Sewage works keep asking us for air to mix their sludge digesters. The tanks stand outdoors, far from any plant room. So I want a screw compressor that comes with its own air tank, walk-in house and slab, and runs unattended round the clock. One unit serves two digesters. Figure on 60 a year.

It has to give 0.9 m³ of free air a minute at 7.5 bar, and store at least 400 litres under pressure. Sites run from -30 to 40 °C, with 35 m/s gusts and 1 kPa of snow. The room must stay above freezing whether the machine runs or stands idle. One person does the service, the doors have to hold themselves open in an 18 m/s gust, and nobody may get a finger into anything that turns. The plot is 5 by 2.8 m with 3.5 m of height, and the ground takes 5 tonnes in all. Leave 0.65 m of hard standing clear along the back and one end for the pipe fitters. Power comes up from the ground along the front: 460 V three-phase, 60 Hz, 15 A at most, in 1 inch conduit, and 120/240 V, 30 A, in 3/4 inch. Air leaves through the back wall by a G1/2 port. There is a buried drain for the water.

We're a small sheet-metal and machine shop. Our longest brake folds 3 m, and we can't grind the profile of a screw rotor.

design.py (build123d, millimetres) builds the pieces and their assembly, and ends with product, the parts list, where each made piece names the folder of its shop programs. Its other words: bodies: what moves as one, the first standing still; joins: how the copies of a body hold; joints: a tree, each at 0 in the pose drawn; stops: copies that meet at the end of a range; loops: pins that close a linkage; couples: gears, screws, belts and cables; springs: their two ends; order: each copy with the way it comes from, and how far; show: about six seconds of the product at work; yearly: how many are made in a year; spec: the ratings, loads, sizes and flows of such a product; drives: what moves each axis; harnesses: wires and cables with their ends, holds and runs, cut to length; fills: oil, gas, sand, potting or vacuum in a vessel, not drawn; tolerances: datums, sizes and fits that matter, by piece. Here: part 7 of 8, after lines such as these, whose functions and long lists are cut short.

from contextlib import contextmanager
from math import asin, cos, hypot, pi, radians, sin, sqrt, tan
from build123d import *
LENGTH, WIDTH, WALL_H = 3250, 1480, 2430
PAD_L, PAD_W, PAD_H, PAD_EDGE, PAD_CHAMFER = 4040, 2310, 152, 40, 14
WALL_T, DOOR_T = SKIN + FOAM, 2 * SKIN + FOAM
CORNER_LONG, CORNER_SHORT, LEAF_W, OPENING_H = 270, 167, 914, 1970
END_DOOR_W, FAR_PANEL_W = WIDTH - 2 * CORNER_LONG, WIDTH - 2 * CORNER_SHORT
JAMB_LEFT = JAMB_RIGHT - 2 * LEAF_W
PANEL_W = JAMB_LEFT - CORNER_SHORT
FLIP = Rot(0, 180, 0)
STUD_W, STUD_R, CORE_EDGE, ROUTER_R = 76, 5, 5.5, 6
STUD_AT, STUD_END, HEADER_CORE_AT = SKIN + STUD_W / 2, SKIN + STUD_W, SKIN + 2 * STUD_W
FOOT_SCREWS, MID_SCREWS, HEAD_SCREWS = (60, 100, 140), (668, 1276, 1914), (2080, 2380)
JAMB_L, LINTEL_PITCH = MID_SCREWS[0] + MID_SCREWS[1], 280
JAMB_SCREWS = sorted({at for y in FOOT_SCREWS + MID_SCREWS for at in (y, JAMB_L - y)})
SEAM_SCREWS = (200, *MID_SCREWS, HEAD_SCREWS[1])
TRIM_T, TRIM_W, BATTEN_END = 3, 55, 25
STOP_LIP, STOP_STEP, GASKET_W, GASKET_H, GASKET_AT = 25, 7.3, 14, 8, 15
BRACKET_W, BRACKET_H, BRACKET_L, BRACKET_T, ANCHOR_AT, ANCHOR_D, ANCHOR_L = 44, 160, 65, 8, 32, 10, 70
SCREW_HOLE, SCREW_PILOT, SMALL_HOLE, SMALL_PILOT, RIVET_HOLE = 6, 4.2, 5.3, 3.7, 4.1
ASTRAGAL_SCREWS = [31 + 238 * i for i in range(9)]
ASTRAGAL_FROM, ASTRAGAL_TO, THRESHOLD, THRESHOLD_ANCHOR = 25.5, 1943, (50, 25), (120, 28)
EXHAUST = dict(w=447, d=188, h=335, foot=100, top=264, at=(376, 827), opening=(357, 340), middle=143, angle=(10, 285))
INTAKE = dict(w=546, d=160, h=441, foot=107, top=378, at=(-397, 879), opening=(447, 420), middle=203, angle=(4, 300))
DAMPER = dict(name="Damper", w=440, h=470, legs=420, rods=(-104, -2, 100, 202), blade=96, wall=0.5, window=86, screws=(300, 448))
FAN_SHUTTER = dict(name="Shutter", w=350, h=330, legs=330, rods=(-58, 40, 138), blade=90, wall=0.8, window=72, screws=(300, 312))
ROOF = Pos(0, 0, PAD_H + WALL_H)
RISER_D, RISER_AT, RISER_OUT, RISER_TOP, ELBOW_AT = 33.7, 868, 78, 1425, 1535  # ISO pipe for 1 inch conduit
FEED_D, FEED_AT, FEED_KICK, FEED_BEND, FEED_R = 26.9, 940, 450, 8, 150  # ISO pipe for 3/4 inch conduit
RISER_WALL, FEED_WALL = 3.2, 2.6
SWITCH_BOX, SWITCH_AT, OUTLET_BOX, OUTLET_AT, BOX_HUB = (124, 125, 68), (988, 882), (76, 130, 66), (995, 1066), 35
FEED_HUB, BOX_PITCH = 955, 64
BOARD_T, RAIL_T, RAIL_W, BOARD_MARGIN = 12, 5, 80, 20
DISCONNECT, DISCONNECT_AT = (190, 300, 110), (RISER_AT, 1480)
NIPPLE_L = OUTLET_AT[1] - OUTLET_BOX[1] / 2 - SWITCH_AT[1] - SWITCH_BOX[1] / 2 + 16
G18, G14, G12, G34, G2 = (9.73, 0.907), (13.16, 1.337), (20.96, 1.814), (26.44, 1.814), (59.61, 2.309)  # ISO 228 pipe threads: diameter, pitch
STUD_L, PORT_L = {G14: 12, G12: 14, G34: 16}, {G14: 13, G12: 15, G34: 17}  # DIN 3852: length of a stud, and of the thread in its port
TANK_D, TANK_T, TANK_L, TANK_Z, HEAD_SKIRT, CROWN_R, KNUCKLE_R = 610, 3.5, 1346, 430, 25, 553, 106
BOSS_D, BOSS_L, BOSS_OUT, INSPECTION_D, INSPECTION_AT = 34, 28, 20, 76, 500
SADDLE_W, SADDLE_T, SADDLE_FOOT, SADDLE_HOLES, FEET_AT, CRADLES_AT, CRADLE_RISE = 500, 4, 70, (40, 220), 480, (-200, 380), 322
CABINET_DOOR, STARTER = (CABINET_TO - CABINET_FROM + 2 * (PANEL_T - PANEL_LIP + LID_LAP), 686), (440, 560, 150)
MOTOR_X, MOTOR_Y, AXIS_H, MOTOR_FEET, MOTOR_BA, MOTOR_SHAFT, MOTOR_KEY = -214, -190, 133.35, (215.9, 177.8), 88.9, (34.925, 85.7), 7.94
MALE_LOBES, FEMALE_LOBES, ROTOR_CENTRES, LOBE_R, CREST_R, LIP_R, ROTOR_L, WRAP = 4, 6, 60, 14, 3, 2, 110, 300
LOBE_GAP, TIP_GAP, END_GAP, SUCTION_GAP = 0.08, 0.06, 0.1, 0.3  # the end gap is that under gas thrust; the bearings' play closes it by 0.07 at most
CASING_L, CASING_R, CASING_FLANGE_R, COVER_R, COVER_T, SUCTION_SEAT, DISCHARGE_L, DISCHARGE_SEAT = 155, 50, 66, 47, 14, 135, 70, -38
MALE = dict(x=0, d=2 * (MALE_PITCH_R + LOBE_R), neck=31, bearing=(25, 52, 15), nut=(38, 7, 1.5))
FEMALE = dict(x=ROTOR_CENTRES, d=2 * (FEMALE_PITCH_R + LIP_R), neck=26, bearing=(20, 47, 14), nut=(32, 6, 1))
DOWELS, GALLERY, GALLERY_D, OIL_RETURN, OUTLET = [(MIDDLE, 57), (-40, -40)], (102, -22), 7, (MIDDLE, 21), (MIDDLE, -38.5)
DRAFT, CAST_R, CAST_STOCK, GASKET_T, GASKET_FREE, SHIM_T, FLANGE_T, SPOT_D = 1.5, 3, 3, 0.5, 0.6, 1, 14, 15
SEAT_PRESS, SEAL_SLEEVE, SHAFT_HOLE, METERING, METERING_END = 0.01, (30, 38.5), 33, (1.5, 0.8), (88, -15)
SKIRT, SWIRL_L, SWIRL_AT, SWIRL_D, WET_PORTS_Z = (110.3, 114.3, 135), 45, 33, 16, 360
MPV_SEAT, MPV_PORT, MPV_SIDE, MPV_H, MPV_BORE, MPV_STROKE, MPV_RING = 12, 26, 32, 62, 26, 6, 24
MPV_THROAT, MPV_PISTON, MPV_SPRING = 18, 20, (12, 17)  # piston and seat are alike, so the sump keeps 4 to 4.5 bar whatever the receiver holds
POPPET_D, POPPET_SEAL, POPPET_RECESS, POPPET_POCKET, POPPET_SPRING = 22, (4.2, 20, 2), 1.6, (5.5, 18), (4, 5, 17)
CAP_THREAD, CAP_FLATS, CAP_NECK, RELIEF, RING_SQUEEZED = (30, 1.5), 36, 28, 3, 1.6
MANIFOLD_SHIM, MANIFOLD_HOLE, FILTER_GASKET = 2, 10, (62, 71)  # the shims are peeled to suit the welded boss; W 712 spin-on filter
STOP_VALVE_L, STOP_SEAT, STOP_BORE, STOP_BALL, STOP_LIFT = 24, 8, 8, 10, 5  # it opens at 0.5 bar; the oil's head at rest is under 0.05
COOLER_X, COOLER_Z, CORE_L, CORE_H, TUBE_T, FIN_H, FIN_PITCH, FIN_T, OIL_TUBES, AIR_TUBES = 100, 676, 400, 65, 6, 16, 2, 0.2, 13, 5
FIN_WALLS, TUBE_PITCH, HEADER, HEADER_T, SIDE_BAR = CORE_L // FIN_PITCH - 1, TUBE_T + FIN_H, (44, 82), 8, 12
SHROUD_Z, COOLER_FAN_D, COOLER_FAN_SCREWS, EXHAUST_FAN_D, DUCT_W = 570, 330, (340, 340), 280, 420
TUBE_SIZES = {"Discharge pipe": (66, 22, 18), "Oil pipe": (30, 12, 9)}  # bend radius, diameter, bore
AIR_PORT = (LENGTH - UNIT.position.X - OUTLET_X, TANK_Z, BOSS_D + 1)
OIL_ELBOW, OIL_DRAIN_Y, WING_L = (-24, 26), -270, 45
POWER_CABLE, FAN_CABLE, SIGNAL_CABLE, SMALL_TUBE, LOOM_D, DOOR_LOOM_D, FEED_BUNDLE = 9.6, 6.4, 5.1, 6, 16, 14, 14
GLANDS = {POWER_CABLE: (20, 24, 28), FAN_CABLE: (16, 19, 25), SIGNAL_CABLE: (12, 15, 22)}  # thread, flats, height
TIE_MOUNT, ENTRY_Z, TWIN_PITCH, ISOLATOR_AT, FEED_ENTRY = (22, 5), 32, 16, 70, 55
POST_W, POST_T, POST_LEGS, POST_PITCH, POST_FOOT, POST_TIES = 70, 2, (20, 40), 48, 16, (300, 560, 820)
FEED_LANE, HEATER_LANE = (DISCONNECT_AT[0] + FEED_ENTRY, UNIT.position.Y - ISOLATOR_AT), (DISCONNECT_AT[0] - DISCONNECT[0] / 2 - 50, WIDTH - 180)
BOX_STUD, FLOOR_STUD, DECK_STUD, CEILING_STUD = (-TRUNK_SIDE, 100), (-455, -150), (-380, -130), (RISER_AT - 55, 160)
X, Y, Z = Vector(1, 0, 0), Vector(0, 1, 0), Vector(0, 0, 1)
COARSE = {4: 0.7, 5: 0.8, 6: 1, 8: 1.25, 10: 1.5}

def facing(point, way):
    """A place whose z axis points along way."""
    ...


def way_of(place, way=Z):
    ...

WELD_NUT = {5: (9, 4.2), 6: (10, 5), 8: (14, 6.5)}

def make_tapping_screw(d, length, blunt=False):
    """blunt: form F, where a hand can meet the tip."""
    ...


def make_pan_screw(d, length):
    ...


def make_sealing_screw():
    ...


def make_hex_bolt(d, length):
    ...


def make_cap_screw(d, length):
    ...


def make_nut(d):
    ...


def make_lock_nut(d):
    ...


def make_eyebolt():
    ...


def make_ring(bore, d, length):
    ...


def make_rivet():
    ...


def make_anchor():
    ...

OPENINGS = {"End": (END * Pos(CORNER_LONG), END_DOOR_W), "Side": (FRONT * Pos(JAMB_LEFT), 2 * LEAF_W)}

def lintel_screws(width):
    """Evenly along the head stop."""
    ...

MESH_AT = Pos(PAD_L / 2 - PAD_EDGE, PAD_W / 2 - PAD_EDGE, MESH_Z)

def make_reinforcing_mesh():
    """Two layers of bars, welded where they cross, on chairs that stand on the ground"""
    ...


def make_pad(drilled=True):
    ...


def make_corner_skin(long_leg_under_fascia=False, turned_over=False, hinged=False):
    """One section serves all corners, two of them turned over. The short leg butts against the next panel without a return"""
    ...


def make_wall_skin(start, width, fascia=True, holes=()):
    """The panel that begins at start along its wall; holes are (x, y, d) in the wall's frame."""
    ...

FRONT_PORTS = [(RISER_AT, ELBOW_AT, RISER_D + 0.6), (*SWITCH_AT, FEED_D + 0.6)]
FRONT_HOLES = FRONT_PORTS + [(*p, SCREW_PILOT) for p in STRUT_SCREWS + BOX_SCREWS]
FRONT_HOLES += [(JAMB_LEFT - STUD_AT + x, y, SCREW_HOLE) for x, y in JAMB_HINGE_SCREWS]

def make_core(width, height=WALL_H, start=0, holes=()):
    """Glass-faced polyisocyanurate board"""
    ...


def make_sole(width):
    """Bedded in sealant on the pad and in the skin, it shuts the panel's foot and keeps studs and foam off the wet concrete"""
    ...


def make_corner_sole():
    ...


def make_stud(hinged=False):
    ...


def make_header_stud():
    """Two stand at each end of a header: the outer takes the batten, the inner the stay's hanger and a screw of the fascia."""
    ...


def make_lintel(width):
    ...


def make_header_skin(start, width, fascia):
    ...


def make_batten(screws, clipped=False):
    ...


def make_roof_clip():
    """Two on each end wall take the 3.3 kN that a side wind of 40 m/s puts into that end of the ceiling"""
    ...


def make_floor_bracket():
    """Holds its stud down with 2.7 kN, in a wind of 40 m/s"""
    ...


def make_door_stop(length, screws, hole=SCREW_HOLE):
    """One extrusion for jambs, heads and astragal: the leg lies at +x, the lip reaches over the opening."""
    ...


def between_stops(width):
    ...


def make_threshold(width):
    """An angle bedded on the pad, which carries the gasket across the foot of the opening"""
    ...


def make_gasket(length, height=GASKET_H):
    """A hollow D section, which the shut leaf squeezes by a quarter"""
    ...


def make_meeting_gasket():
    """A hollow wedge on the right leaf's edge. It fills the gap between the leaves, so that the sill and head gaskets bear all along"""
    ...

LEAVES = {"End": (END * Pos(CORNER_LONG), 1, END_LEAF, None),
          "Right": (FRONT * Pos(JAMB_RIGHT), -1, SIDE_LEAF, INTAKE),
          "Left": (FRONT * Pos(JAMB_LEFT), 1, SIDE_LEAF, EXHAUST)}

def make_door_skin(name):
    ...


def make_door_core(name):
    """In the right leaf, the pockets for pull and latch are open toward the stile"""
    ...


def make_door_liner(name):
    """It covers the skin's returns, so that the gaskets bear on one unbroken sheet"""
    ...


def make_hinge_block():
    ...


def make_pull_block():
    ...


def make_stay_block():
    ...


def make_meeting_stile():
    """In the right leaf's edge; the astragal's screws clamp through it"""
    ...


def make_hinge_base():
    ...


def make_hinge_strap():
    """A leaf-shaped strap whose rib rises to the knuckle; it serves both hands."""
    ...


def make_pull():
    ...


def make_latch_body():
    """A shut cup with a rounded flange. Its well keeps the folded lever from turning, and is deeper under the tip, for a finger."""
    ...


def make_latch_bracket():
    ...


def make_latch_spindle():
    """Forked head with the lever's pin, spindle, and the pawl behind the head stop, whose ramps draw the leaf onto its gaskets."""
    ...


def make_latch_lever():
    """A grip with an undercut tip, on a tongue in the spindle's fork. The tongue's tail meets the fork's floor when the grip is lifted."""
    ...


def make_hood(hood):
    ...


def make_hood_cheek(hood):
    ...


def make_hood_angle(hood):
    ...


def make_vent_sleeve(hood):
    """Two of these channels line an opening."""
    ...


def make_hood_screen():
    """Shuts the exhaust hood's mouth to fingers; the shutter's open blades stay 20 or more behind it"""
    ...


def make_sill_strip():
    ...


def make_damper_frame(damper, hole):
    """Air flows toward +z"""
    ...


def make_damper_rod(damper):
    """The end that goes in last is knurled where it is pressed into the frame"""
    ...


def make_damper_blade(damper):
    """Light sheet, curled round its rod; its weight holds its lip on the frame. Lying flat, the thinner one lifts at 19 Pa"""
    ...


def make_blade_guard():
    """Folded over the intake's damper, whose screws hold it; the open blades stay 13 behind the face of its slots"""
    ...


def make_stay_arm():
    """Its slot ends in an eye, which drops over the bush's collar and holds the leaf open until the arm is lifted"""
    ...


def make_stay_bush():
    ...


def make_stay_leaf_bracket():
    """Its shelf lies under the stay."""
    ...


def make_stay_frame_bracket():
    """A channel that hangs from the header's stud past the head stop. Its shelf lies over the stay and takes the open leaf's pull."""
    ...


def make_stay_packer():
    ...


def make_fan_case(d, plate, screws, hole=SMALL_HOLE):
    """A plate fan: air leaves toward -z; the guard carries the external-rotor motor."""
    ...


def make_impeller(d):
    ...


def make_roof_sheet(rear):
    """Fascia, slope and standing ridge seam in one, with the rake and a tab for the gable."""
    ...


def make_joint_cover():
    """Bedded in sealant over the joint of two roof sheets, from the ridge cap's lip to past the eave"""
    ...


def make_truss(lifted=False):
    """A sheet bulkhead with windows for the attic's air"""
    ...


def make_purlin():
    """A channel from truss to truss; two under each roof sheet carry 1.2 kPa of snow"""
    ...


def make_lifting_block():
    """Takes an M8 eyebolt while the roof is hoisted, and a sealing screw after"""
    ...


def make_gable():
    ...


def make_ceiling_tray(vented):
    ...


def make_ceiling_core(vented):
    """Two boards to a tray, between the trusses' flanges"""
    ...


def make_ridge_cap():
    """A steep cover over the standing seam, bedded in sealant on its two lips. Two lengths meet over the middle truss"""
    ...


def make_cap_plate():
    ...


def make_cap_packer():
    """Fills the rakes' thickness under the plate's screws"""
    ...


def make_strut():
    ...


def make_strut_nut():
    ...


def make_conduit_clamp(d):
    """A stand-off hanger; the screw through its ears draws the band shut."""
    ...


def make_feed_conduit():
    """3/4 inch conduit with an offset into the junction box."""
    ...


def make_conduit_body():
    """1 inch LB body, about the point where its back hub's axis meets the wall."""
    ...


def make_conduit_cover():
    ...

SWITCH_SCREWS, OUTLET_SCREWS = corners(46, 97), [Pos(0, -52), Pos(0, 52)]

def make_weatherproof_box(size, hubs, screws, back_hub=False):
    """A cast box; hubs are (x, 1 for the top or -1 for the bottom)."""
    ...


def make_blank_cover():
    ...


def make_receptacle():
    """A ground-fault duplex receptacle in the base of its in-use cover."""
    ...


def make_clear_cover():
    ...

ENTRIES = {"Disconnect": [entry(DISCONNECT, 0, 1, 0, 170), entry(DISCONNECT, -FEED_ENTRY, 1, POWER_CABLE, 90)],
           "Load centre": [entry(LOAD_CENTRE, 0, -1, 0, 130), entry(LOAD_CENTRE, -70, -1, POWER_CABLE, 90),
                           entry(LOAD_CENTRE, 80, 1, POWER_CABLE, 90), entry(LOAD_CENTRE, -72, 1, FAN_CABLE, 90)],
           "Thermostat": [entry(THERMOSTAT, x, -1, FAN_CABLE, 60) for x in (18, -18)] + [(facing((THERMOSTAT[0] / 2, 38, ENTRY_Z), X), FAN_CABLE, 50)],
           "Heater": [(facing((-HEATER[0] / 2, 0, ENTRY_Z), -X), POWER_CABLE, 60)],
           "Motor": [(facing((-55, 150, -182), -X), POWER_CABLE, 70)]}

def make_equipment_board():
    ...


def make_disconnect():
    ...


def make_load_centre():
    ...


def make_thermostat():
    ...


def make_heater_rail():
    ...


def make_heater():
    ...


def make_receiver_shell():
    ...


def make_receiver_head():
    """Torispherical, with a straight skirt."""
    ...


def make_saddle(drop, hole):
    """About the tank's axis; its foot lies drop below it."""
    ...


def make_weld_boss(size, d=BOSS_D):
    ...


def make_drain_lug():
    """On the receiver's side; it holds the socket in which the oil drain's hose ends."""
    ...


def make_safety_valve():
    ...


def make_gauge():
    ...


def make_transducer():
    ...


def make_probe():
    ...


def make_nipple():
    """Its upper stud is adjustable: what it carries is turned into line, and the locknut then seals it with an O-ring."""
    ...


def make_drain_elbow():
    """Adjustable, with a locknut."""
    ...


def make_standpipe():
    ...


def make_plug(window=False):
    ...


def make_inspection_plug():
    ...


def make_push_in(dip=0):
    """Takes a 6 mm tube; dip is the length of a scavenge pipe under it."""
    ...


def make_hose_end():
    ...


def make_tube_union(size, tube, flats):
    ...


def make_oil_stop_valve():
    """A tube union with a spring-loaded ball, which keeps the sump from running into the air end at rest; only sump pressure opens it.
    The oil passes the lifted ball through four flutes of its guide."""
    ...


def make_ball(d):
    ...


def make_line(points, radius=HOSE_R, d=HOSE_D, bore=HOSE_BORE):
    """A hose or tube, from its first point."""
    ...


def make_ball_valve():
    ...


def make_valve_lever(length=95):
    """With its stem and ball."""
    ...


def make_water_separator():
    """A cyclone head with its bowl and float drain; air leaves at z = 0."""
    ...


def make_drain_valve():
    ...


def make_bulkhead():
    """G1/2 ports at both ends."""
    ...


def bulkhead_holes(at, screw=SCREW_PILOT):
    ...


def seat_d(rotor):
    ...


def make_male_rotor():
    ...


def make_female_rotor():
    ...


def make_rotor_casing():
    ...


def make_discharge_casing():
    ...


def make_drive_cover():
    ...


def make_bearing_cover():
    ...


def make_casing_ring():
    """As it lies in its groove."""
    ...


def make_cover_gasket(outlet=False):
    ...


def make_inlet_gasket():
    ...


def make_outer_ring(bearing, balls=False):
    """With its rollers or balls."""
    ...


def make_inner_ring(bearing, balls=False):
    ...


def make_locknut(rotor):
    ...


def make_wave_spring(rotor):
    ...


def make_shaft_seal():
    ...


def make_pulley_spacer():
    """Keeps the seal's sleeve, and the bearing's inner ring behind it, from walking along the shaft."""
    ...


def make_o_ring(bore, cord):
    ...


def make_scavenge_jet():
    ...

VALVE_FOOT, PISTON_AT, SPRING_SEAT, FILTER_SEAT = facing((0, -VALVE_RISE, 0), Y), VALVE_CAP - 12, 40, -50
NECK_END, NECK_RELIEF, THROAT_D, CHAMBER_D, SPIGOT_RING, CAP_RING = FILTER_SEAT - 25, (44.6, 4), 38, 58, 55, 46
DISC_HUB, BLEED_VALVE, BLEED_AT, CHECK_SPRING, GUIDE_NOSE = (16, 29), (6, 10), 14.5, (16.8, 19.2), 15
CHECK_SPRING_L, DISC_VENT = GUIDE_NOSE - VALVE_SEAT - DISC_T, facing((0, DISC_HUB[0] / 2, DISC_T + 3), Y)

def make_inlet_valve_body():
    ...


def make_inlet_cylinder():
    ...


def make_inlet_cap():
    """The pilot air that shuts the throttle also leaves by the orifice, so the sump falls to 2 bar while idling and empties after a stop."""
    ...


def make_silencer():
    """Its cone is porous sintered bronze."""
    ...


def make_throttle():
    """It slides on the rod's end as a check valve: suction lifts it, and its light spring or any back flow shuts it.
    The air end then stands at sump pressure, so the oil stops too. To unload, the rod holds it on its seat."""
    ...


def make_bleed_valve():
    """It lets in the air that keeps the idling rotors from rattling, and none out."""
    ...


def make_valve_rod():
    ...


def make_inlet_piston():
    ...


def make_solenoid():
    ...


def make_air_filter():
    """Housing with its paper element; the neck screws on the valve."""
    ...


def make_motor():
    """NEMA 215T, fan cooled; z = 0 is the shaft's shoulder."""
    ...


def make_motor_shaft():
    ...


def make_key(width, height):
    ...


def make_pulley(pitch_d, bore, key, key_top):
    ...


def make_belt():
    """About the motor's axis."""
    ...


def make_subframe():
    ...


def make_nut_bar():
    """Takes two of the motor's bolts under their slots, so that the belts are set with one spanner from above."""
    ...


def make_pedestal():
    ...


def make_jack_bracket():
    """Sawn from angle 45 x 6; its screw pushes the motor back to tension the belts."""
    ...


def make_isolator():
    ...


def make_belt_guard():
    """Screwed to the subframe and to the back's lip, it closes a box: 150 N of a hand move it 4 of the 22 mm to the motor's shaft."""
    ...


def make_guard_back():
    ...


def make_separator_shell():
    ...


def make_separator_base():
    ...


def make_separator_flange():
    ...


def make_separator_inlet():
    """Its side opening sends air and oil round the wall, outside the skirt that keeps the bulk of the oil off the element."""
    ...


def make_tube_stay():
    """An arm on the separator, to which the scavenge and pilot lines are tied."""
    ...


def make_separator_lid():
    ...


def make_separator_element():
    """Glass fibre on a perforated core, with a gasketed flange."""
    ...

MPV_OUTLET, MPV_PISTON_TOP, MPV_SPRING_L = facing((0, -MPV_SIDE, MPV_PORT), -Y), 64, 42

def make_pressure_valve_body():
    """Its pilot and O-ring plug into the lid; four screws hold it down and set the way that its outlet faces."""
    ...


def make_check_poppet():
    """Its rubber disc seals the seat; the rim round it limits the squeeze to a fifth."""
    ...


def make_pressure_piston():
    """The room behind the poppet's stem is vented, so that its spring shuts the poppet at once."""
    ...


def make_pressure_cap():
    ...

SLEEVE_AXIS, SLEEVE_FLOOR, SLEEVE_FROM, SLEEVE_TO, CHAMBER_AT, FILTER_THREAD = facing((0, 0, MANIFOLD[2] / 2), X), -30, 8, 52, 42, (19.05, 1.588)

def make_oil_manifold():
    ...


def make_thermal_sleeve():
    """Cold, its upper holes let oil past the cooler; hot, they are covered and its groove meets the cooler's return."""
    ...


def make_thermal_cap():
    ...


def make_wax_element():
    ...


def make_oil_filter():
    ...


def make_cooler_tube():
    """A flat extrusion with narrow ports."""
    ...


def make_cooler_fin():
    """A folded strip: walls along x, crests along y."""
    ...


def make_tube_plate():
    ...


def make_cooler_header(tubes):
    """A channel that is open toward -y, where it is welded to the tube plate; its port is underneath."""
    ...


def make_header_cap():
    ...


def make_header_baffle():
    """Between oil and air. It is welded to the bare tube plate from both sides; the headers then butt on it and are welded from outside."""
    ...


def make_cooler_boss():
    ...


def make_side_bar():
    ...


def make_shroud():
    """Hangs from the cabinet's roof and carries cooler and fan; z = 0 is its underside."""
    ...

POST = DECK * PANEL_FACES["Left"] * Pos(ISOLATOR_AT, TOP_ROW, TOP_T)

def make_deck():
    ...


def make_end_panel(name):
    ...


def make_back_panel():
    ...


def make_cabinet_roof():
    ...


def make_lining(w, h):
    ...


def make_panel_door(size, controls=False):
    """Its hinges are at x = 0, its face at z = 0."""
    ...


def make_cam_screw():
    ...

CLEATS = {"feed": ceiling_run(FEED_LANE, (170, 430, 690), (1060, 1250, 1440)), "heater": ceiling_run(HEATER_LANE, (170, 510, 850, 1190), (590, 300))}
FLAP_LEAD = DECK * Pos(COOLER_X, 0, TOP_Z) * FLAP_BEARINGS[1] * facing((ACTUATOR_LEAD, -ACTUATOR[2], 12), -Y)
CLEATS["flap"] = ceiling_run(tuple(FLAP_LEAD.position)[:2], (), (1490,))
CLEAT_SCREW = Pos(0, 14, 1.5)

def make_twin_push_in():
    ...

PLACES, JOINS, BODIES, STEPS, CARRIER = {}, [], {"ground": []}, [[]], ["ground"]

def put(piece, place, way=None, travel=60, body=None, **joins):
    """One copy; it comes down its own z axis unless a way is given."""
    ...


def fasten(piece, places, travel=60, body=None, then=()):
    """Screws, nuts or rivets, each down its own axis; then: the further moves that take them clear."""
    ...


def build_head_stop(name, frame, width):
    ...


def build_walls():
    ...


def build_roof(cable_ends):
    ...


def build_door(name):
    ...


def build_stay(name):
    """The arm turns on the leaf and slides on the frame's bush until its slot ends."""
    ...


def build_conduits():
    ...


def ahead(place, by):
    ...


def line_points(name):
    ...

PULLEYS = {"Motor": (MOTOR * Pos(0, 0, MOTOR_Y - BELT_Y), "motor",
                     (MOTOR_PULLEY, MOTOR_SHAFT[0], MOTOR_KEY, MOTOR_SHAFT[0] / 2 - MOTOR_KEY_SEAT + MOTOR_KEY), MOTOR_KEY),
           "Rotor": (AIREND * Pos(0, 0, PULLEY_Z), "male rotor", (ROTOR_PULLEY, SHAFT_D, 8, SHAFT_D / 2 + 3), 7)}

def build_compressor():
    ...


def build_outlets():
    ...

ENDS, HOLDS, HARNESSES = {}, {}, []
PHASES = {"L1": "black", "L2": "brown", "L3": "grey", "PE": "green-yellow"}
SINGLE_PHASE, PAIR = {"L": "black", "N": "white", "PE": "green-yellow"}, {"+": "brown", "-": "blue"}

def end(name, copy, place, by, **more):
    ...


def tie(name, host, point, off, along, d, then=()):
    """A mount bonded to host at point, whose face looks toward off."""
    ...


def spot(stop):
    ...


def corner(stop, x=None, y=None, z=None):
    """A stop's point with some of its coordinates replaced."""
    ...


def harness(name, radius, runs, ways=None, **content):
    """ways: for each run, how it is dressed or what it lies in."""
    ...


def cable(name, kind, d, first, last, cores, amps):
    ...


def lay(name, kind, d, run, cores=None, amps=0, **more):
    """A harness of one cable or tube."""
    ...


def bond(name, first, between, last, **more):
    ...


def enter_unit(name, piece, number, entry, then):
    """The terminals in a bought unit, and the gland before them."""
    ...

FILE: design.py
def wire_walls():
    """The ends of the cables and the bond that go on to the ceiling are handed back."""
    up, face = [Y * 200, Z * WALL_H], WALL_T + TRIM_T + BOARD_T

    def on_board(stop, heights, d, x=None):
        return [tie(f"{stop} {h}", "Equipment board-1", corner(stop, x, face, PAD_H + h), Y, Z, d, up) for h in heights]

    feed = enter_unit("disconnect load", "Disconnect", 1, 1, up)
    near, far, branch = (enter_unit(f"breaker {i}", "Load centre", 1, i, up) for i in (1, 2, 3))
    front, rear = enter_unit("front heater", "Heater", 1, 0, up), enter_unit("rear heater", "Heater", 2, 0, [Z * WALL_H])
    supply, load, flap = (enter_unit(f"thermostat {name}", "Thermostat", 1, i, up) for i, name in enumerate(("line", "load", "flap")))
    lay("Front heater cable", "3x2.5 cable", POWER_CABLE, [*near, corner(near[1], z=spot(front[1]).Z), *front[::-1]], SINGLE_PHASE, 12.5)
    lay("Thermostat cable", "3x0.75 cable", FAN_CABLE, [*branch, *on_board(branch[0], (1330, 1520), FAN_CABLE), *supply[::-1]], SINGLE_PHASE, 0.6)
    fan = PLACES["Exhaust fan"][0]
    motor = end("exhaust fan", "Exhaust fan-1", fan * facing((46, 0, 90), X), "lead")
    HOLDS["door guard"] = {"tie": "Exhaust fan-1", "at": list((fan * Pos(126, 0, 80 + FAN_CABLE / 2)).position), "along": list(X)}
    leaf = tie("leaf", "Left door liner-1", (JAMB_LEFT + 80, DOOR_T, fan.position.Z + 130), Y, Z, FAN_CABLE, up)
    jamb, = on_board(load[0], (1550,), FAN_CABLE)
    lay("Exhaust fan cable", "3x0.75 flex cable", FAN_CABLE,
        [*load, jamb, (spot(jamb) + spot(leaf)) / 2 + Y * 210, leaf, corner(leaf, z=fan.position.Z), corner("door guard") - X * 60, "door guard",
         motor], SINGLE_PHASE, 0.6)
    corner_batten = f"Seam batten-{len(PLACES['Seam batten'])}"
    batten = [tie(f"batten {h}", corner_batten, (CORNER_SHORT, WIDTH - WALL_T - TRIM_T, PAD_H + h), -Y, Z, POWER_CABLE, [Z * WALL_H])
              for h in (2200, 1750, 1350, 900)]
    rise = on_board(far[0], (1330, 1620, 1920), POWER_CABLE, HEATER_LANE[0])
    lug = end("earth lug", "Disconnect-1", facing((CEILING_STUD[0], face + ENTRY_Z, PAD_H + DISCONNECT_AT[1] + DISCONNECT[1] / 2), Z), "screw")
    return (feed + on_board(feed[0], (1920,), FEED_BUNDLE), flap, [*far, corner(far[1]) + Z * 60, corner(rise[0], z=spot(far[1]).Z + 60), *rise],
            [*batten, corner(rear[1], x=CORNER_SHORT), *rear[::-1]], [lug, *on_board(lug, (1920,), SIGNAL_CABLE)])


def wire_ceiling(feed, flap, heater, drop, earth):
    def overhead(name, shared=0):
        """The cleats of one lane; so many of them hold the flap's cable too."""
        run = [f"{name} cleat {i}" for i in range(len(CLEATS[name]))]
        for i, place in enumerate(CLEATS[name]):
            d = FEED_BUNDLE if i < shared else FAN_CABLE if name == "flap" else POWER_CABLE
            HOLDS[run[i]] = {"tie": put("Cable cleat", place), "at": list(ahead(place, TIE_MOUNT[1] + d / 2)), "along": list(way_of(place, X))}
        fasten("Small screw", [place * CLEAT_SCREW for place in CLEATS[name]])
        return run

    lane, heater_lane, (spur,) = overhead("feed", 5), overhead("heater"), overhead("flap")
    z, low, post = spot(lane[-1]).Z, spot(lane[0]).Z, [f"post {y}" for y in POST_TIES[::-1]]
    for name, y in zip(post, POST_TIES[::-1]):
        HOLDS[name] = {"tie": "Cable post-1", "at": list(ahead(POST * Pos(0, y), POST_T + POWER_CABLE / 2)), "along": list(Z)}
    actuator = end("flap actuator", "Flap actuator-1", FLAP_LEAD, "lead")
    harness("Compressor feed", 4 * POWER_CABLE,
            [feed, [*flap, corner(feed[-1], z=spot(flap[1]).Z), feed[-1]],
             [feed[-1], corner(feed[-1], z=low), *lane[:3], Vector(*FEED_LANE, low), *lane[3:5]],
             [*lane[4:], corner(post[0], z=z), *post, corner(post[-1]) - Z * 70, corner("feed gland") + Z * 70, "feed gland", "feed ways"],
             [lane[4], corner(lane[4]) + X * 70, corner(spur) - X * 70, spur, corner(spur) + X * 50, corner("duct") + Z * 70, "duct", actuator]],
            cables=[cable("Compressor feed", "4x2.5 cable 600 V", POWER_CABLE, feed[0], "feed ways", PHASES, 12.8),
                    cable("Flap cable", "3x0.75 cable 600 V", FAN_CABLE, flap[0], actuator, {"N": "white", "open": "black", "shut": "red"}, 0.02)])
    lay("Rear heater cable", "3x2.5 cable", POWER_CABLE,
        [*heater, corner(heater[-1], z=z), *heater_lane[:4], Vector(*HEATER_LANE, z), *heater_lane[4:], Vector(CORNER_SHORT, HEATER_LANE[1], z),
         corner(drop[0], z=z), *drop], SINGLE_PHASE, 12.5)
    stud = end("house earth", "Clinch stud-1", ROOF * facing((*CEILING_STUD, 0), -Y), "ring M6", row=[0, 0, -1])
    bond("House bond", earth[0], [earth[1], corner(earth[1], z=z)], stud)


put("Pad", Pos(), "poured", overmould=put("Reinforcing mesh", MESH_AT))  # cast round the mesh in formwork
build_compressor()
build_walls()
build_outlets()
build_conduits()
for leaf_name in LEAVES:
    build_door(leaf_name)
for opening_name, opening in OPENINGS.items():
    build_head_stop(opening_name, *opening)
for leaf_name in LEAVES:
    build_stay(leaf_name)
build_roof(wire_walls())


def placed(piece, shape):
    return [place * shape for place in PLACES[piece]]


def casing_tolerances(seat, dowel, neck, neck_play, more=()):
    """The joint face and the dowels locate the casings; the bearing seats set the rotors' centre distance."""
    dowels = [{"at": [*at, dowel], "size": "H7", "position": 0.025} for at in DOWELS]
    seats = [{"at": [rotor["x"], 0, seat], "d": rotor["bearing"][1], "size": "H7", "position": 0.025, "ra": 1.6} for rotor in (MALE, FEMALE)]
    necks = [{"at": [rotor["x"], 0, neck], "d": rotor["neck"] + neck_play, "size": "H8", "position": 0.05} for rotor in (MALE, FEMALE)]
    return {"general": "ISO 2768-mK", "datums": [[-40, 40, 0], *[hole["at"] for hole in dowels]], "features": [*dowels, *seats, *necks, *more]}


# With their tips at h6, the rotors' tip gaps stay within 0.035 to 0.11, and the suction end gap over 0.1.
ROTOR_BORES = [{"at": [rotor["x"], 0, ROTOR_L / 4], "d": rotor["d"] + 2 * TIP_GAP, "size": "H7", "position": 0.025, "ra": 1.6}
               for rotor in (MALE, FEMALE)] + [{"at": [18, -18, ROTOR_L + SUCTION_GAP], "place": 0.03}]


def rotor_tolerances(rotor):
    """Both bearing seats are k5 on the bearing's bore. The lobes' profile is held within 0.02 of its form, about these seats."""
    seats = [{"at": [0, -seat_d(rotor) / 2, z], "size": [-0.008, 0.001], "ra": 0.4} for z in (DISCHARGE_SEAT - 5, SUCTION_SEAT + 5)]
    necks = [{"at": [0, -rotor["neck"] / 2, z], "size": "h8", "position": 0.03} for z in (DISCHARGE_SEAT / 2, SUCTION_SEAT - 10)]
    ends = [{"at": [0, -rotor["neck"] / 2 - 3, END_GAP + z], "place": 0.015} for z in (0, ROTOR_L)]
    tips = [{"at": [0, 0, ROTOR_L / 2], "d": rotor["d"], "size": "h6", "position": 0.01, "ra": 0.8}] * (rotor is FEMALE)
    return {"general": "ISO 2768-fH", "features": [*seats, *necks, *ends, *tips]}


def thread(d, pitch, start, run, male=False):
    return {"male": male, "d": d, "pitch": pitch, "from": list(start), "to": list(Vector(start) + run)}


def tapped(d, places, depth, pitch=None):
    pitch = pitch or COARSE[d]
    return [thread(d, pitch, place.position, way_of(place) * -depth) for place in places]


def ports(size, places, depth=None):
    return tapped(size[0], places, depth or PORT_L.get(size, 14), size[1])


def hubs(name):
    return [ports((GLANDS[d][0], 1.5), [place], 8)[0] for place, d, _ in ENTRIES[name] if d]


def male(size, length=12, top=0):
    return [thread(*size, (0, 0, top), Z * -length, True)]


def stud_end(size):
    return male(size, STUD_L[size])


def made(material, finish, threads=(), **more):
    return {"material": material, "finish": finish, **({"threads": threads} if threads else {}), **more}


def unit(name, finish, material, grams, threads=(), **more):
    return {"bought": name, "grams": grams, **made(material, finish, threads, **more)}


def hose(grams):
    return unit("convoluted braided hose 1/2 inch, 20 bar, 150 C, least bend radius 50", "grey rubber", "rubber FKM", grams)


def weld_nut(d, grams):
    return unit(f"square weld nut DIN 928 M{d}", "steel", "mild steel S235", grams, tapped(d, [FLIP], WELD_NUT[d][1]))


def flange_bolt(d, length, grams):
    return unit(f"serrated flange bolt DIN 6921 M{d} x {length}", "zinc steel", "bolt steel 23MnB4", grams, male((d, COARSE[d]), length))


def stainless(name):
    return {"bought": name, **STAINLESS}


def with_folders(pieces):
    return {name: entry if "bought" in entry else {"folder": name.lower().replace(" ", "_"), **entry} for name, entry in pieces.items()}


ALU = made("aluminium 5052-H32", "aluminium")
EXTRUDED = made("aluminium 6063-T6", "aluminium")
STAINLESS = made("stainless steel 304", "stainless steel")
PIR = made("foam", "#e3dcc0 plastic")  # polyisocyanurate
WOOD = made("cedar", "cedar")
EPDM = made("rubber EPDM", "black rubber")  # a sponge grade
SOLE = made("ABS", "grey plastic")
JOINTING = made("rubber FKM", "black rubber")
VESSEL = made("pressure vessel steel P355", "#5b6770 paint")
BRACKETRY = made("mild steel S235", "#2d3033 paint")
CABINET = made("steel DC01", "#2f5f8f paint")
CORE = made("aluminium 3003-H14", "aluminium")
SPRING = made("spring steel", "blackened steel")
ACOUSTIC = made("foam", "dark grey plastic")
OIL_STOP = "spring-loaded non-return valve G1/4 with cutting ring for tube 12, opens at 0.5 bar, FKM seat"
LATCH = "flush lift-and-turn lever compression latch, stainless"
FLAP_DRIVE = "rotary damper actuator, gear motor 120 V 2 W, 5 N m, 90 degrees in 150 s, three-point control"

if __name__ == "__main__":
    assembly = Compound(children=[
        *placed("Pad", make_pad()),  # Pad
        *placed("Reinforcing mesh", make_reinforcing_mesh()),  # Reinforcing mesh
        *placed("End header skin", make_header_skin(CORNER_LONG, END_DOOR_W, False)),  # End header skin
        *placed("Side header skin", make_header_skin(JAMB_LEFT, 2 * LEAF_W, True)),  # Side header skin
        *placed("Wide corner core", make_core(CORNER_LONG - STUD_END - CORE_EDGE)),  # Wide corner core
        *placed("Narrow corner core", make_core(CORNER_SHORT - STUD_END - WALL_T)),  # Narrow corner core
        *placed("Front wall core", make_core(PANEL_W - 2 * STUD_END, start=CORNER_SHORT + STUD_END, holes=FRONT_PORTS)),  # Front wall core
        *placed("Far wall core", make_core(FAR_PANEL_W - 2 * STUD_END)),  # Far wall core
        *placed("Middle wall core", make_core(LEAF_W - 2 * STUD_END)),  # Middle wall core
        *placed("Rear wall core", make_core(PANEL_W - 2 * STUD_END, start=CORNER_LONG + 2 * LEAF_W + STUD_END, holes=bulkhead_holes(AIR_PORT, SCREW_HOLE))),  # Rear wall core
        *placed("End header core", make_core(END_DOOR_W - 2 * HEADER_CORE_AT, WALL_H - OPENING_H - STUD_END)),  # End header core
        *placed("Side header core", make_core(2 * LEAF_W - 2 * HEADER_CORE_AT, WALL_H - OPENING_H - STUD_END)),  # Side header core
        *placed("Stud", make_stud()),  # Stud
        *placed("Corner sole", make_corner_sole()),  # Corner sole
        *placed("Wide sole", make_sole(PANEL_W)),  # Wide sole
        *placed("Narrow sole", make_sole(LEAF_W)),  # Narrow sole
        *placed("Far sole", make_sole(FAR_PANEL_W)),  # Far sole
        *placed("Far wall skin", make_wall_skin(CORNER_SHORT, FAR_PANEL_W, fascia=False)),  # Far wall skin
        *placed("Hinge stud", make_stud(hinged=True)),  # Hinge stud
        *placed("Header stud", make_header_stud()),  # Header stud
        *placed("End lintel", make_lintel(END_DOOR_W)),  # End lintel
        *placed("Side lintel", make_lintel(2 * LEAF_W)),  # Side lintel
        *placed("Seam batten", make_batten(SEAM_SCREWS)),  # Seam batten
        *placed("Middle wall skin", make_wall_skin(CORNER_LONG + LEAF_W, LEAF_W)),  # Middle wall skin
        *placed("Header batten", make_batten(HEAD_SCREWS)),  # Header batten
        *placed("Far batten", make_batten(SEAM_SCREWS, clipped=True)),  # Far batten
        *placed("End header batten", make_batten(HEAD_SCREWS, clipped=True)),  # End header batten
        *placed("Roof clip", make_roof_clip()),  # Roof clip
        *placed("Floor bracket", make_floor_bracket()),  # Floor bracket
        *placed("Far end corner skin", make_corner_skin(long_leg_under_fascia=True, turned_over=True)),  # Far end corner skin
        *placed("Jamb stop", make_door_stop(JAMB_L, JAMB_SCREWS)),  # Jamb stop
        *placed("End head stop", make_door_stop(END_DOOR_W + 2 * TRIM_W, [x + TRIM_W for x in lintel_screws(END_DOOR_W)])),  # End head stop
        *placed("Side head stop", make_door_stop(2 * LEAF_W + 2 * TRIM_W, [x + TRIM_W for x in lintel_screws(2 * LEAF_W)])),  # Side head stop
        *placed("Astragal", make_door_stop(ASTRAGAL_TO - ASTRAGAL_FROM, [y - ASTRAGAL_FROM for y in ASTRAGAL_SCREWS], SMALL_PILOT)),  # Astragal
        *placed("Jamb stop gasket", make_gasket(JAMB_L)),  # Jamb stop gasket
        *placed("End head stop gasket", make_gasket(END_DOOR_W)),  # End head stop gasket
        *placed("Side head stop gasket", make_gasket(2 * LEAF_W)),  # Side head stop gasket
        *placed("Astragal gasket", make_gasket(ASTRAGAL_TO - ASTRAGAL_FROM, GASKET_H + 1.5)),  # Astragal gasket
        *placed("Meeting gasket", make_meeting_gasket()),  # Meeting gasket
        *placed("End threshold", make_threshold(END_DOOR_W)),  # End threshold
        *placed("End threshold gasket", make_gasket(between_stops(END_DOOR_W))),  # End threshold gasket
        *placed("Door end corner skin", make_corner_skin()),  # Door end corner skin
        *placed("Side threshold", make_threshold(2 * LEAF_W)),  # Side threshold
        *placed("Side threshold gasket", make_gasket(between_stops(2 * LEAF_W))),  # Side threshold gasket
        *placed("End door skin", make_door_skin("End")),  # End door skin
        *placed("Left door skin", make_door_skin("Left")),  # Left door skin
        *placed("Right door skin", make_door_skin("Right")),  # Right door skin
        *placed("End door core", make_door_core("End")),  # End door core
        *placed("Left door core", make_door_core("Left")),  # Left door core
        *placed("Right door core", make_door_core("Right")),  # Right door core
        *placed("End door liner", make_door_liner("End")),  # End door liner
        *placed("Left door liner", make_door_liner("Left")),  # Left door liner
        *placed("Right door liner", make_door_liner("Right")),  # Right door liner
        *placed("Hinge block", make_hinge_block()),  # Hinge block
        *placed("Pull block", make_pull_block()),  # Pull block
        *placed("Hinge base", make_hinge_base()),  # Hinge base
        *placed("Hinge strap", make_hinge_strap()),  # Hinge strap
        *placed("End hinge corner skin", make_corner_skin(turned_over=True, hinged=True)),  # End hinge corner skin
        *placed("Side hinge corner skin", make_corner_skin(long_leg_under_fascia=True, hinged=True)),  # Side hinge corner skin
        *placed("Pull", make_pull()),  # Pull
        *placed("Latch body", make_latch_body()),  # Latch body
        *placed("Latch bracket", make_latch_bracket()),  # Latch bracket
        *placed("Latch spindle", make_latch_spindle()),  # Latch spindle
        *placed("Latch lever", make_latch_lever()),  # Latch lever
        *placed("Exhaust hood", make_hood(EXHAUST)),  # Exhaust hood
        *placed("Intake hood", make_hood(INTAKE)),  # Intake hood
        *placed("Exhaust hood cheek", make_hood_cheek(EXHAUST)),  # Exhaust hood cheek
        *placed("Intake hood cheek", make_hood_cheek(INTAKE)),  # Intake hood cheek
        *placed("Exhaust hood angle", make_hood_angle(EXHAUST)),  # Exhaust hood angle
        *placed("Intake hood angle", make_hood_angle(INTAKE)),  # Intake hood angle
        *placed("Exhaust sleeve", make_vent_sleeve(EXHAUST)),  # Exhaust sleeve
        *placed("Intake sleeve", make_vent_sleeve(INTAKE)),  # Intake sleeve
        *placed("Sill strip", make_sill_strip()),  # Sill strip
        *placed("Hood screen", make_hood_screen()),  # Hood screen
        *placed("Blade guard", make_blade_guard()),  # Blade guard
        *placed("Damper frame", make_damper_frame(DAMPER, SMALL_HOLE)),  # Damper frame
        *placed("Shutter frame", make_damper_frame(FAN_SHUTTER, SMALL_PILOT)),  # Shutter frame
        *placed("Damper blade", make_damper_blade(DAMPER)),  # Damper blade
        *placed("Shutter blade", make_damper_blade(FAN_SHUTTER)),  # Shutter blade
        *placed("Damper rod", make_damper_rod(DAMPER)),  # Damper rod
        *placed("Shutter rod", make_damper_rod(FAN_SHUTTER)),  # Shutter rod
        *placed("Exhaust fan", make_fan_case(EXHAUST_FAN_D, [FAN_SHUTTER["w"]] * 2, FAN_SHUTTER["screws"])),  # Exhaust fan
        *placed("Exhaust fan impeller", make_impeller(EXHAUST_FAN_D)),  # Exhaust fan impeller
        *placed("Stay arm", make_stay_arm()),  # Stay arm
        *placed("Stay leaf bracket", make_stay_leaf_bracket()),  # Stay leaf bracket
        *placed("Stay frame bracket", make_stay_frame_bracket()),  # Stay frame bracket
        *placed("Stay packer", make_stay_packer()),  # Stay packer
        *placed("Stay block", make_stay_block()),  # Stay block
        *placed("Stay bush", make_stay_bush()),  # Stay bush
        *placed("Stay bolt", make_hex_bolt(8, 30)),  # Stay bolt
        *placed("Lock nut M8", make_lock_nut(8)),  # Lock nut M8
        *placed("Meeting stile", make_meeting_stile()),  # Meeting stile
        *placed("Right roof sheet", make_roof_sheet(False)),  # Right roof sheet
        *placed("Left roof sheet", make_roof_sheet(True)),  # Left roof sheet
        *placed("Joint cover", make_joint_cover()),  # Joint cover
        *placed("Truss", make_truss()),  # Truss
        *placed("End truss", make_truss(lifted=True)),  # End truss
        *placed("Purlin", make_purlin()),  # Purlin
        *placed("Lifting block", make_lifting_block()),  # Lifting block
        *placed("Sealing screw", make_sealing_screw()),  # Sealing screw
        *placed("Gable", make_gable()),  # Gable
        *placed("Ceiling tray", make_ceiling_tray(False)),  # Ceiling tray
        *placed("Vented ceiling tray", make_ceiling_tray(True)),  # Vented ceiling tray
        *placed("Ceiling core", make_ceiling_core(False)),  # Ceiling core
        *placed("Vented ceiling core", make_ceiling_core(True)),  # Vented ceiling core
        *placed("Ridge cap", make_ridge_cap()),  # Ridge cap
        *placed("Cap plate", make_cap_plate()),  # Cap plate
        *placed("Cap packer", make_cap_packer()),  # Cap packer
        *placed("Strut", make_strut()),  # Strut
        *placed("Strut nut", make_strut_nut()),  # Strut nut
        *placed("Clamp screw", make_cap_screw(6, 20)),  # Clamp screw
        *placed("Riser clamp", make_conduit_clamp(RISER_D)),  # Riser clamp
        *placed("Feed clamp", make_conduit_clamp(FEED_D)),  # Feed clamp
        *placed("Riser conduit", make_ring(RISER_D - 2 * RISER_WALL, RISER_D, RISER_TOP + PAD_H)),  # Riser conduit
        *placed("Feed conduit", make_feed_conduit()),  # Feed conduit
        *placed("Conduit body", make_conduit_body()),  # Conduit body
        *placed("Conduit cover", make_conduit_cover()),  # Conduit cover
        *placed("Wall nipple", make_ring(RISER_D - 2 * RISER_WALL, RISER_D, 100)),  # Wall nipple
        *placed("Box nipple", make_ring(FEED_D - 2 * FEED_WALL, FEED_D, NIPPLE_L)),  # Box nipple
        *placed("Junction box", make_weatherproof_box(SWITCH_BOX, [(FEED_HUB - SWITCH_AT[0], -1), (OUTLET_AT[0] - SWITCH_AT[0], 1)], SWITCH_SCREWS, True)),  # Junction box
        *placed("Receptacle box", make_weatherproof_box(OUTLET_BOX, [(0, -1)], OUTLET_SCREWS)),  # Receptacle box
        *placed("Blank cover", make_blank_cover()),  # Blank cover
        *placed("Receptacle", make_receptacle()),  # Receptacle
        *placed("Clear cover", make_clear_cover()),  # Clear cover
        *placed("Equipment board", make_equipment_board()),  # Equipment board
        *placed("Disconnect", make_disconnect()),  # Disconnect
        *placed("Load centre", make_load_centre()),  # Load centre
        *placed("Thermostat", make_thermostat()),  # Thermostat
        *placed("Heater rail", make_heater_rail()),  # Heater rail
        *placed("Front wall skin", make_wall_skin(CORNER_SHORT, PANEL_W, holes=FRONT_HOLES)),  # Front wall skin
        *placed("Heater", make_heater()),  # Heater
        *placed("Anchor", make_anchor()),  # Anchor
        *placed("Sheet screw", make_tapping_screw(5.5, 16)),  # Sheet screw
        *placed("Stud screw", make_tapping_screw(5.5, 32)),  # Stud screw
        *placed("Long screw", make_tapping_screw(5.5, 45)),  # Long screw
        *placed("Small screw", make_tapping_screw(4.8, 13)),  # Small screw
        *placed("Astragal screw", make_tapping_screw(4.8, 50, blunt=True)),  # Astragal screw
        *placed("Pull screw", make_cap_screw(6, 50)),  # Pull screw
        *placed("Cover screw", make_pan_screw(4, 8)),  # Cover screw
        *placed("Rivet", make_rivet()),  # Rivet
        *placed("Nut M6", make_nut(6)),  # Nut M6
        *placed("Receiver shell", make_receiver_shell()),  # Receiver shell
        *placed("Receiver head", make_receiver_head()),  # Receiver head
        *placed("Saddle", make_saddle(TANK_Z, ANCHOR_D + 3)),  # Saddle
        *placed("Cradle", make_saddle(CRADLE_RISE, 12)),  # Cradle
        *placed("Drain lug", make_drain_lug()),  # Drain lug
        *placed("Drain wall skin", make_wall_skin(CORNER_LONG, LEAF_W)),  # Drain wall skin
        *placed("Weld boss", make_weld_boss(G12)),  # Weld boss
        *placed("Small weld boss", make_weld_boss(G14)),  # Small weld boss
        *placed("Inspection boss", make_weld_boss(G2, INSPECTION_D)),  # Inspection boss
        *placed("Inspection plug", make_inspection_plug()),  # Inspection plug
        *placed("Safety valve", make_safety_valve()),  # Safety valve
        *placed("Pressure gauge", make_gauge()),  # Pressure gauge
        *placed("Pressure transducer", make_transducer()),  # Pressure transducer
        *placed("Temperature probe", make_probe()),  # Temperature probe
        *placed("Drain valve", make_drain_valve()),  # Drain valve
        *placed("Nipple", make_nipple()),  # Nipple
        *placed("Plug", make_plug()),  # Plug
        *placed("Sight glass", make_plug(window=True)),  # Sight glass
        *placed("Push-in fitting", make_push_in()),  # Push-in fitting
        *placed("Scavenge fitting", make_push_in(dip=140)),  # Scavenge fitting
        *placed("Scavenge jet", make_scavenge_jet()),  # Scavenge jet
        *placed("Drain fitting", make_twin_push_in()),  # Drain fitting
        *placed("Ball valve", make_ball_valve()),  # Ball valve
        *placed("Valve lever", make_valve_lever()),  # Valve lever
        *placed("Drain cock", make_ball_valve()),  # Drain cock
        *placed("Cock lever", make_valve_lever(WING_L)),  # Cock lever
        *placed("Drain elbow", make_drain_elbow()),  # Drain elbow
        *placed("Standpipe", make_standpipe()),  # Standpipe
        *placed("Water separator", make_water_separator()),  # Water separator
        *placed("Bulkhead", make_bulkhead()),  # Bulkhead

        *placed("Rear wall skin", make_wall_skin(CORNER_LONG + 2 * LEAF_W, PANEL_W, holes=bulkhead_holes(AIR_PORT))),  # Rear wall skin
        *placed("Hose end", make_hose_end()),  # Hose end
        *placed("Hot oil hose", make_line(line_points("Hot oil hose"))),  # Hot oil hose
        *placed("Cool oil hose", make_line(line_points("Cool oil hose"))),  # Cool oil hose
        *placed("Hot air hose", make_line(line_points("Hot air hose"))),  # Hot air hose
        *placed("Cool air hose", make_line(line_points("Cool air hose"))),  # Cool air hose
        *placed("Outlet hose", make_line(line_points("Outlet hose"))),  # Outlet hose
        *placed("Oil drain hose", make_line(line_points("Oil drain hose"))),  # Oil drain hose
        *placed("Discharge union", make_tube_union(G34, 22, 32)),  # Discharge union
        *placed("Oil union", make_tube_union(G14, 12, 19)),  # Oil union
        *placed("Oil stop valve", make_oil_stop_valve()),  # Oil stop valve
        *placed("Oil stop ball", make_ball(STOP_BALL)),  # Oil stop ball
        *placed("Discharge pipe", make_line(line_points("Discharge pipe"), *TUBE_SIZES["Discharge pipe"])),  # Discharge pipe
        *placed("Oil pipe", make_line(line_points("Oil pipe"), *TUBE_SIZES["Oil pipe"])),  # Oil pipe
        *placed("Rotor casing", make_rotor_casing()),  # Rotor casing
        *placed("Discharge casing", make_discharge_casing()),  # Discharge casing
        *placed("Drive cover", make_drive_cover()),  # Drive cover
        *placed("Bearing cover", make_bearing_cover()),  # Bearing cover
        *placed("Casing ring", make_casing_ring()),  # Casing ring
        *placed("Drive cover gasket", make_cover_gasket()),  # Drive cover gasket
        *placed("Bearing cover gasket", make_cover_gasket(outlet=True)),  # Bearing cover gasket
        *placed("Inlet gasket", make_inlet_gasket()),  # Inlet gasket
        *placed("Male rotor", make_male_rotor()),  # Male rotor
        *placed("Female rotor", make_female_rotor()),  # Female rotor
        *placed("Male roller bearing outer", make_outer_ring(MALE["bearing"])),  # Male roller bearing outer
        *placed("Male roller bearing inner", make_inner_ring(MALE["bearing"])),  # Male roller bearing inner
        *placed("Male thrust bearing outer", make_outer_ring(MALE["bearing"], balls=True)),  # Male thrust bearing outer
        *placed("Male thrust bearing inner", make_inner_ring(MALE["bearing"], balls=True)),  # Male thrust bearing inner
        *placed("Female roller bearing outer", make_outer_ring(FEMALE["bearing"])),  # Female roller bearing outer
        *placed("Female roller bearing inner", make_inner_ring(FEMALE["bearing"])),  # Female roller bearing inner
        *placed("Female thrust bearing outer", make_outer_ring(FEMALE["bearing"], balls=True)),  # Female thrust bearing outer
        *placed("Female thrust bearing inner", make_inner_ring(FEMALE["bearing"], balls=True)),  # Female thrust bearing inner
        *placed("Male locknut", make_locknut(MALE)),  # Male locknut
        *placed("Female locknut", make_locknut(FEMALE)),  # Female locknut
        *placed("Male shim", make_ring(MALE["bearing"][0] + 0.1, 35, SHIM_T)),  # Male shim
        *placed("Female shim", make_ring(FEMALE["bearing"][0] + 0.1, 28, SHIM_T)),  # Female shim
        *placed("Male wave spring", make_wave_spring(MALE)),  # Male wave spring
        *placed("Female wave spring", make_wave_spring(FEMALE)),  # Female wave spring
        *placed("Shaft seal", make_shaft_seal()),  # Shaft seal
        *placed("Seal sleeve", make_ring(MALE["bearing"][0], *SEAL_SLEEVE)),  # Seal sleeve
        *placed("Pulley spacer", make_pulley_spacer()),  # Pulley spacer
        *placed("Dowel", make_ring(0, 6, 16)),  # Dowel
        *placed("Eyebolt", make_eyebolt()),  # Eyebolt
        *placed("Inlet valve body", make_inlet_valve_body()),  # Inlet valve body
        *placed("Inlet cylinder", make_inlet_cylinder()),  # Inlet cylinder
        *placed("Inlet cylinder ring", make_o_ring(SPIGOT_RING, 2)),  # Inlet cylinder ring
        *placed("Inlet cap", make_inlet_cap()),  # Inlet cap
        *placed("Inlet cap ring", make_o_ring(CAP_RING, 2)),  # Inlet cap ring
        *placed("Throttle", make_throttle()),  # Throttle
        *placed("Throttle spring", make_ring(*CHECK_SPRING, CHECK_SPRING_L)),  # Throttle spring
        *placed("Bleed valve", make_bleed_valve()),  # Bleed valve
        *placed("Valve rod", make_valve_rod()),  # Valve rod
        *placed("Lock nut M6", make_lock_nut(6)),  # Lock nut M6
        *placed("Inlet piston", make_inlet_piston()),  # Inlet piston
        *placed("Inlet piston ring", make_o_ring(35, 3)),  # Inlet piston ring
        *placed("Inlet spring", make_ring(17, 21, PISTON_AT - SPRING_SEAT)),  # Inlet spring
        *placed("Solenoid valve", make_solenoid()),  # Solenoid valve
        *placed("Silencer", make_silencer()),  # Silencer
        *placed("Air filter", make_air_filter()),  # Air filter
        *placed("Motor", make_motor()),  # Motor
        *placed("Motor shaft", make_motor_shaft()),  # Motor shaft
        *placed("Motor key", make_key(MOTOR_KEY, MOTOR_KEY)),  # Motor key
        *placed("Rotor key", make_key(8, 7)),  # Rotor key
        *placed("Motor pulley", make_pulley(*PULLEYS["Motor"][2])),  # Motor pulley
        *placed("Rotor pulley", make_pulley(*PULLEYS["Rotor"][2])),  # Rotor pulley
        *placed("Belt", make_belt()),  # Belt
        *placed("Subframe", make_subframe()),  # Subframe
        *placed("Pedestal", make_pedestal()),  # Pedestal
        *placed("Jack bracket", make_jack_bracket()),  # Jack bracket
        *placed("Nut bar", make_nut_bar()),  # Nut bar
        *placed("Isolator", make_isolator()),  # Isolator
        *placed("Belt guard", make_belt_guard()),  # Belt guard
        *placed("Guard back", make_guard_back()),  # Guard back
        *placed("Separator base", make_separator_base()),  # Separator base
        *placed("Separator shell", make_separator_shell()),  # Separator shell
        *placed("Separator flange", make_separator_flange()),  # Separator flange
        *placed("Separator skirt", make_ring(*SKIRT)),  # Separator skirt
        *placed("Separator inlet", make_separator_inlet()),  # Separator inlet
        *placed("Tube stay", make_tube_stay()),  # Tube stay
        *placed("Separator lid", make_separator_lid()),  # Separator lid
        *placed("Separator element", make_separator_element()),  # Separator element
        *placed("Pressure valve body", make_pressure_valve_body()),  # Pressure valve body
        *placed("Pressure valve ring", make_o_ring(MPV_RING, 2)),  # Pressure valve ring
        *placed("Check poppet", make_check_poppet()),  # Check poppet
        *placed("Poppet seal", make_ring(*POPPET_SEAL)),  # Poppet seal
        *placed("Poppet spring", make_ring(*POPPET_SPRING)),  # Poppet spring
        *placed("Poppet screw", make_cam_screw()),  # Poppet screw
        *placed("Pressure piston", make_pressure_piston()),  # Pressure piston
        *placed("Pressure piston ring", make_o_ring(MPV_PISTON - 5, 3)),  # Pressure piston ring
        *placed("Pressure spring", make_ring(*MPV_SPRING, MPV_SPRING_L)),  # Pressure spring
        *placed("Pressure cap", make_pressure_cap()),  # Pressure cap
        *placed("Oil manifold", make_oil_manifold()),  # Oil manifold
        *placed("Manifold shim", make_ring(8.4, 24, MANIFOLD_SHIM)),  # Manifold shim
        *placed("Thermal sleeve", make_thermal_sleeve()),  # Thermal sleeve
        *placed("Thermal spring", make_ring(17, 21, SLEEVE_FROM - SLEEVE_FLOOR)),  # Thermal spring
        *placed("Thermal cap", make_thermal_cap()),  # Thermal cap
        *placed("Cap ring", make_o_ring(CAP_NECK, 2)),  # Cap ring
        *placed("Wax element", make_wax_element()),  # Wax element
        *placed("Filter spigot", make_ring(12, FILTER_THREAD[0], 28)),  # Filter spigot
        *placed("Oil filter", make_oil_filter()),  # Oil filter
        *placed("Cooler tube", make_cooler_tube()),  # Cooler tube
        *placed("Cooler fin", make_cooler_fin()),  # Cooler fin
        *placed("Tube plate", make_tube_plate()),  # Tube plate
        *placed("Side bar", make_side_bar()),  # Side bar
        *placed("Thread insert", make_ring(6, 10, SIDE_BAR)),  # Thread insert
        *placed("Oil header", make_cooler_header(OIL_TUBES)),  # Oil header
        *placed("Air header", make_cooler_header(AIR_TUBES)),  # Air header
        *placed("Header cap", make_header_cap()),  # Header cap
        *placed("Header baffle", make_header_baffle()),  # Header baffle
        *placed("Cooler boss", make_cooler_boss()),  # Cooler boss
        *placed("Shroud", make_shroud()),  # Shroud
        *placed("Cooler fan", make_fan_case(COOLER_FAN_D, (380, 380), COOLER_FAN_SCREWS, 6.6)),  # Cooler fan
        *placed("Cooler fan impeller", make_impeller(COOLER_FAN_D)),  # Cooler fan impeller
        *placed("Deck", make_deck()),  # Deck
        *placed("Left end panel", make_end_panel("Left")),  # Left end panel
        *placed("Right end panel", make_end_panel("Right")),  # Right end panel
        *placed("Back panel", make_back_panel()),  # Back panel
        *placed("Cabinet roof", make_cabinet_roof()),  # Cabinet roof
        *placed("Cabinet door", make_panel_door(CABINET_DOOR)),  # Cabinet door
        *placed("End lining", make_lining(150, 640)),  # End lining
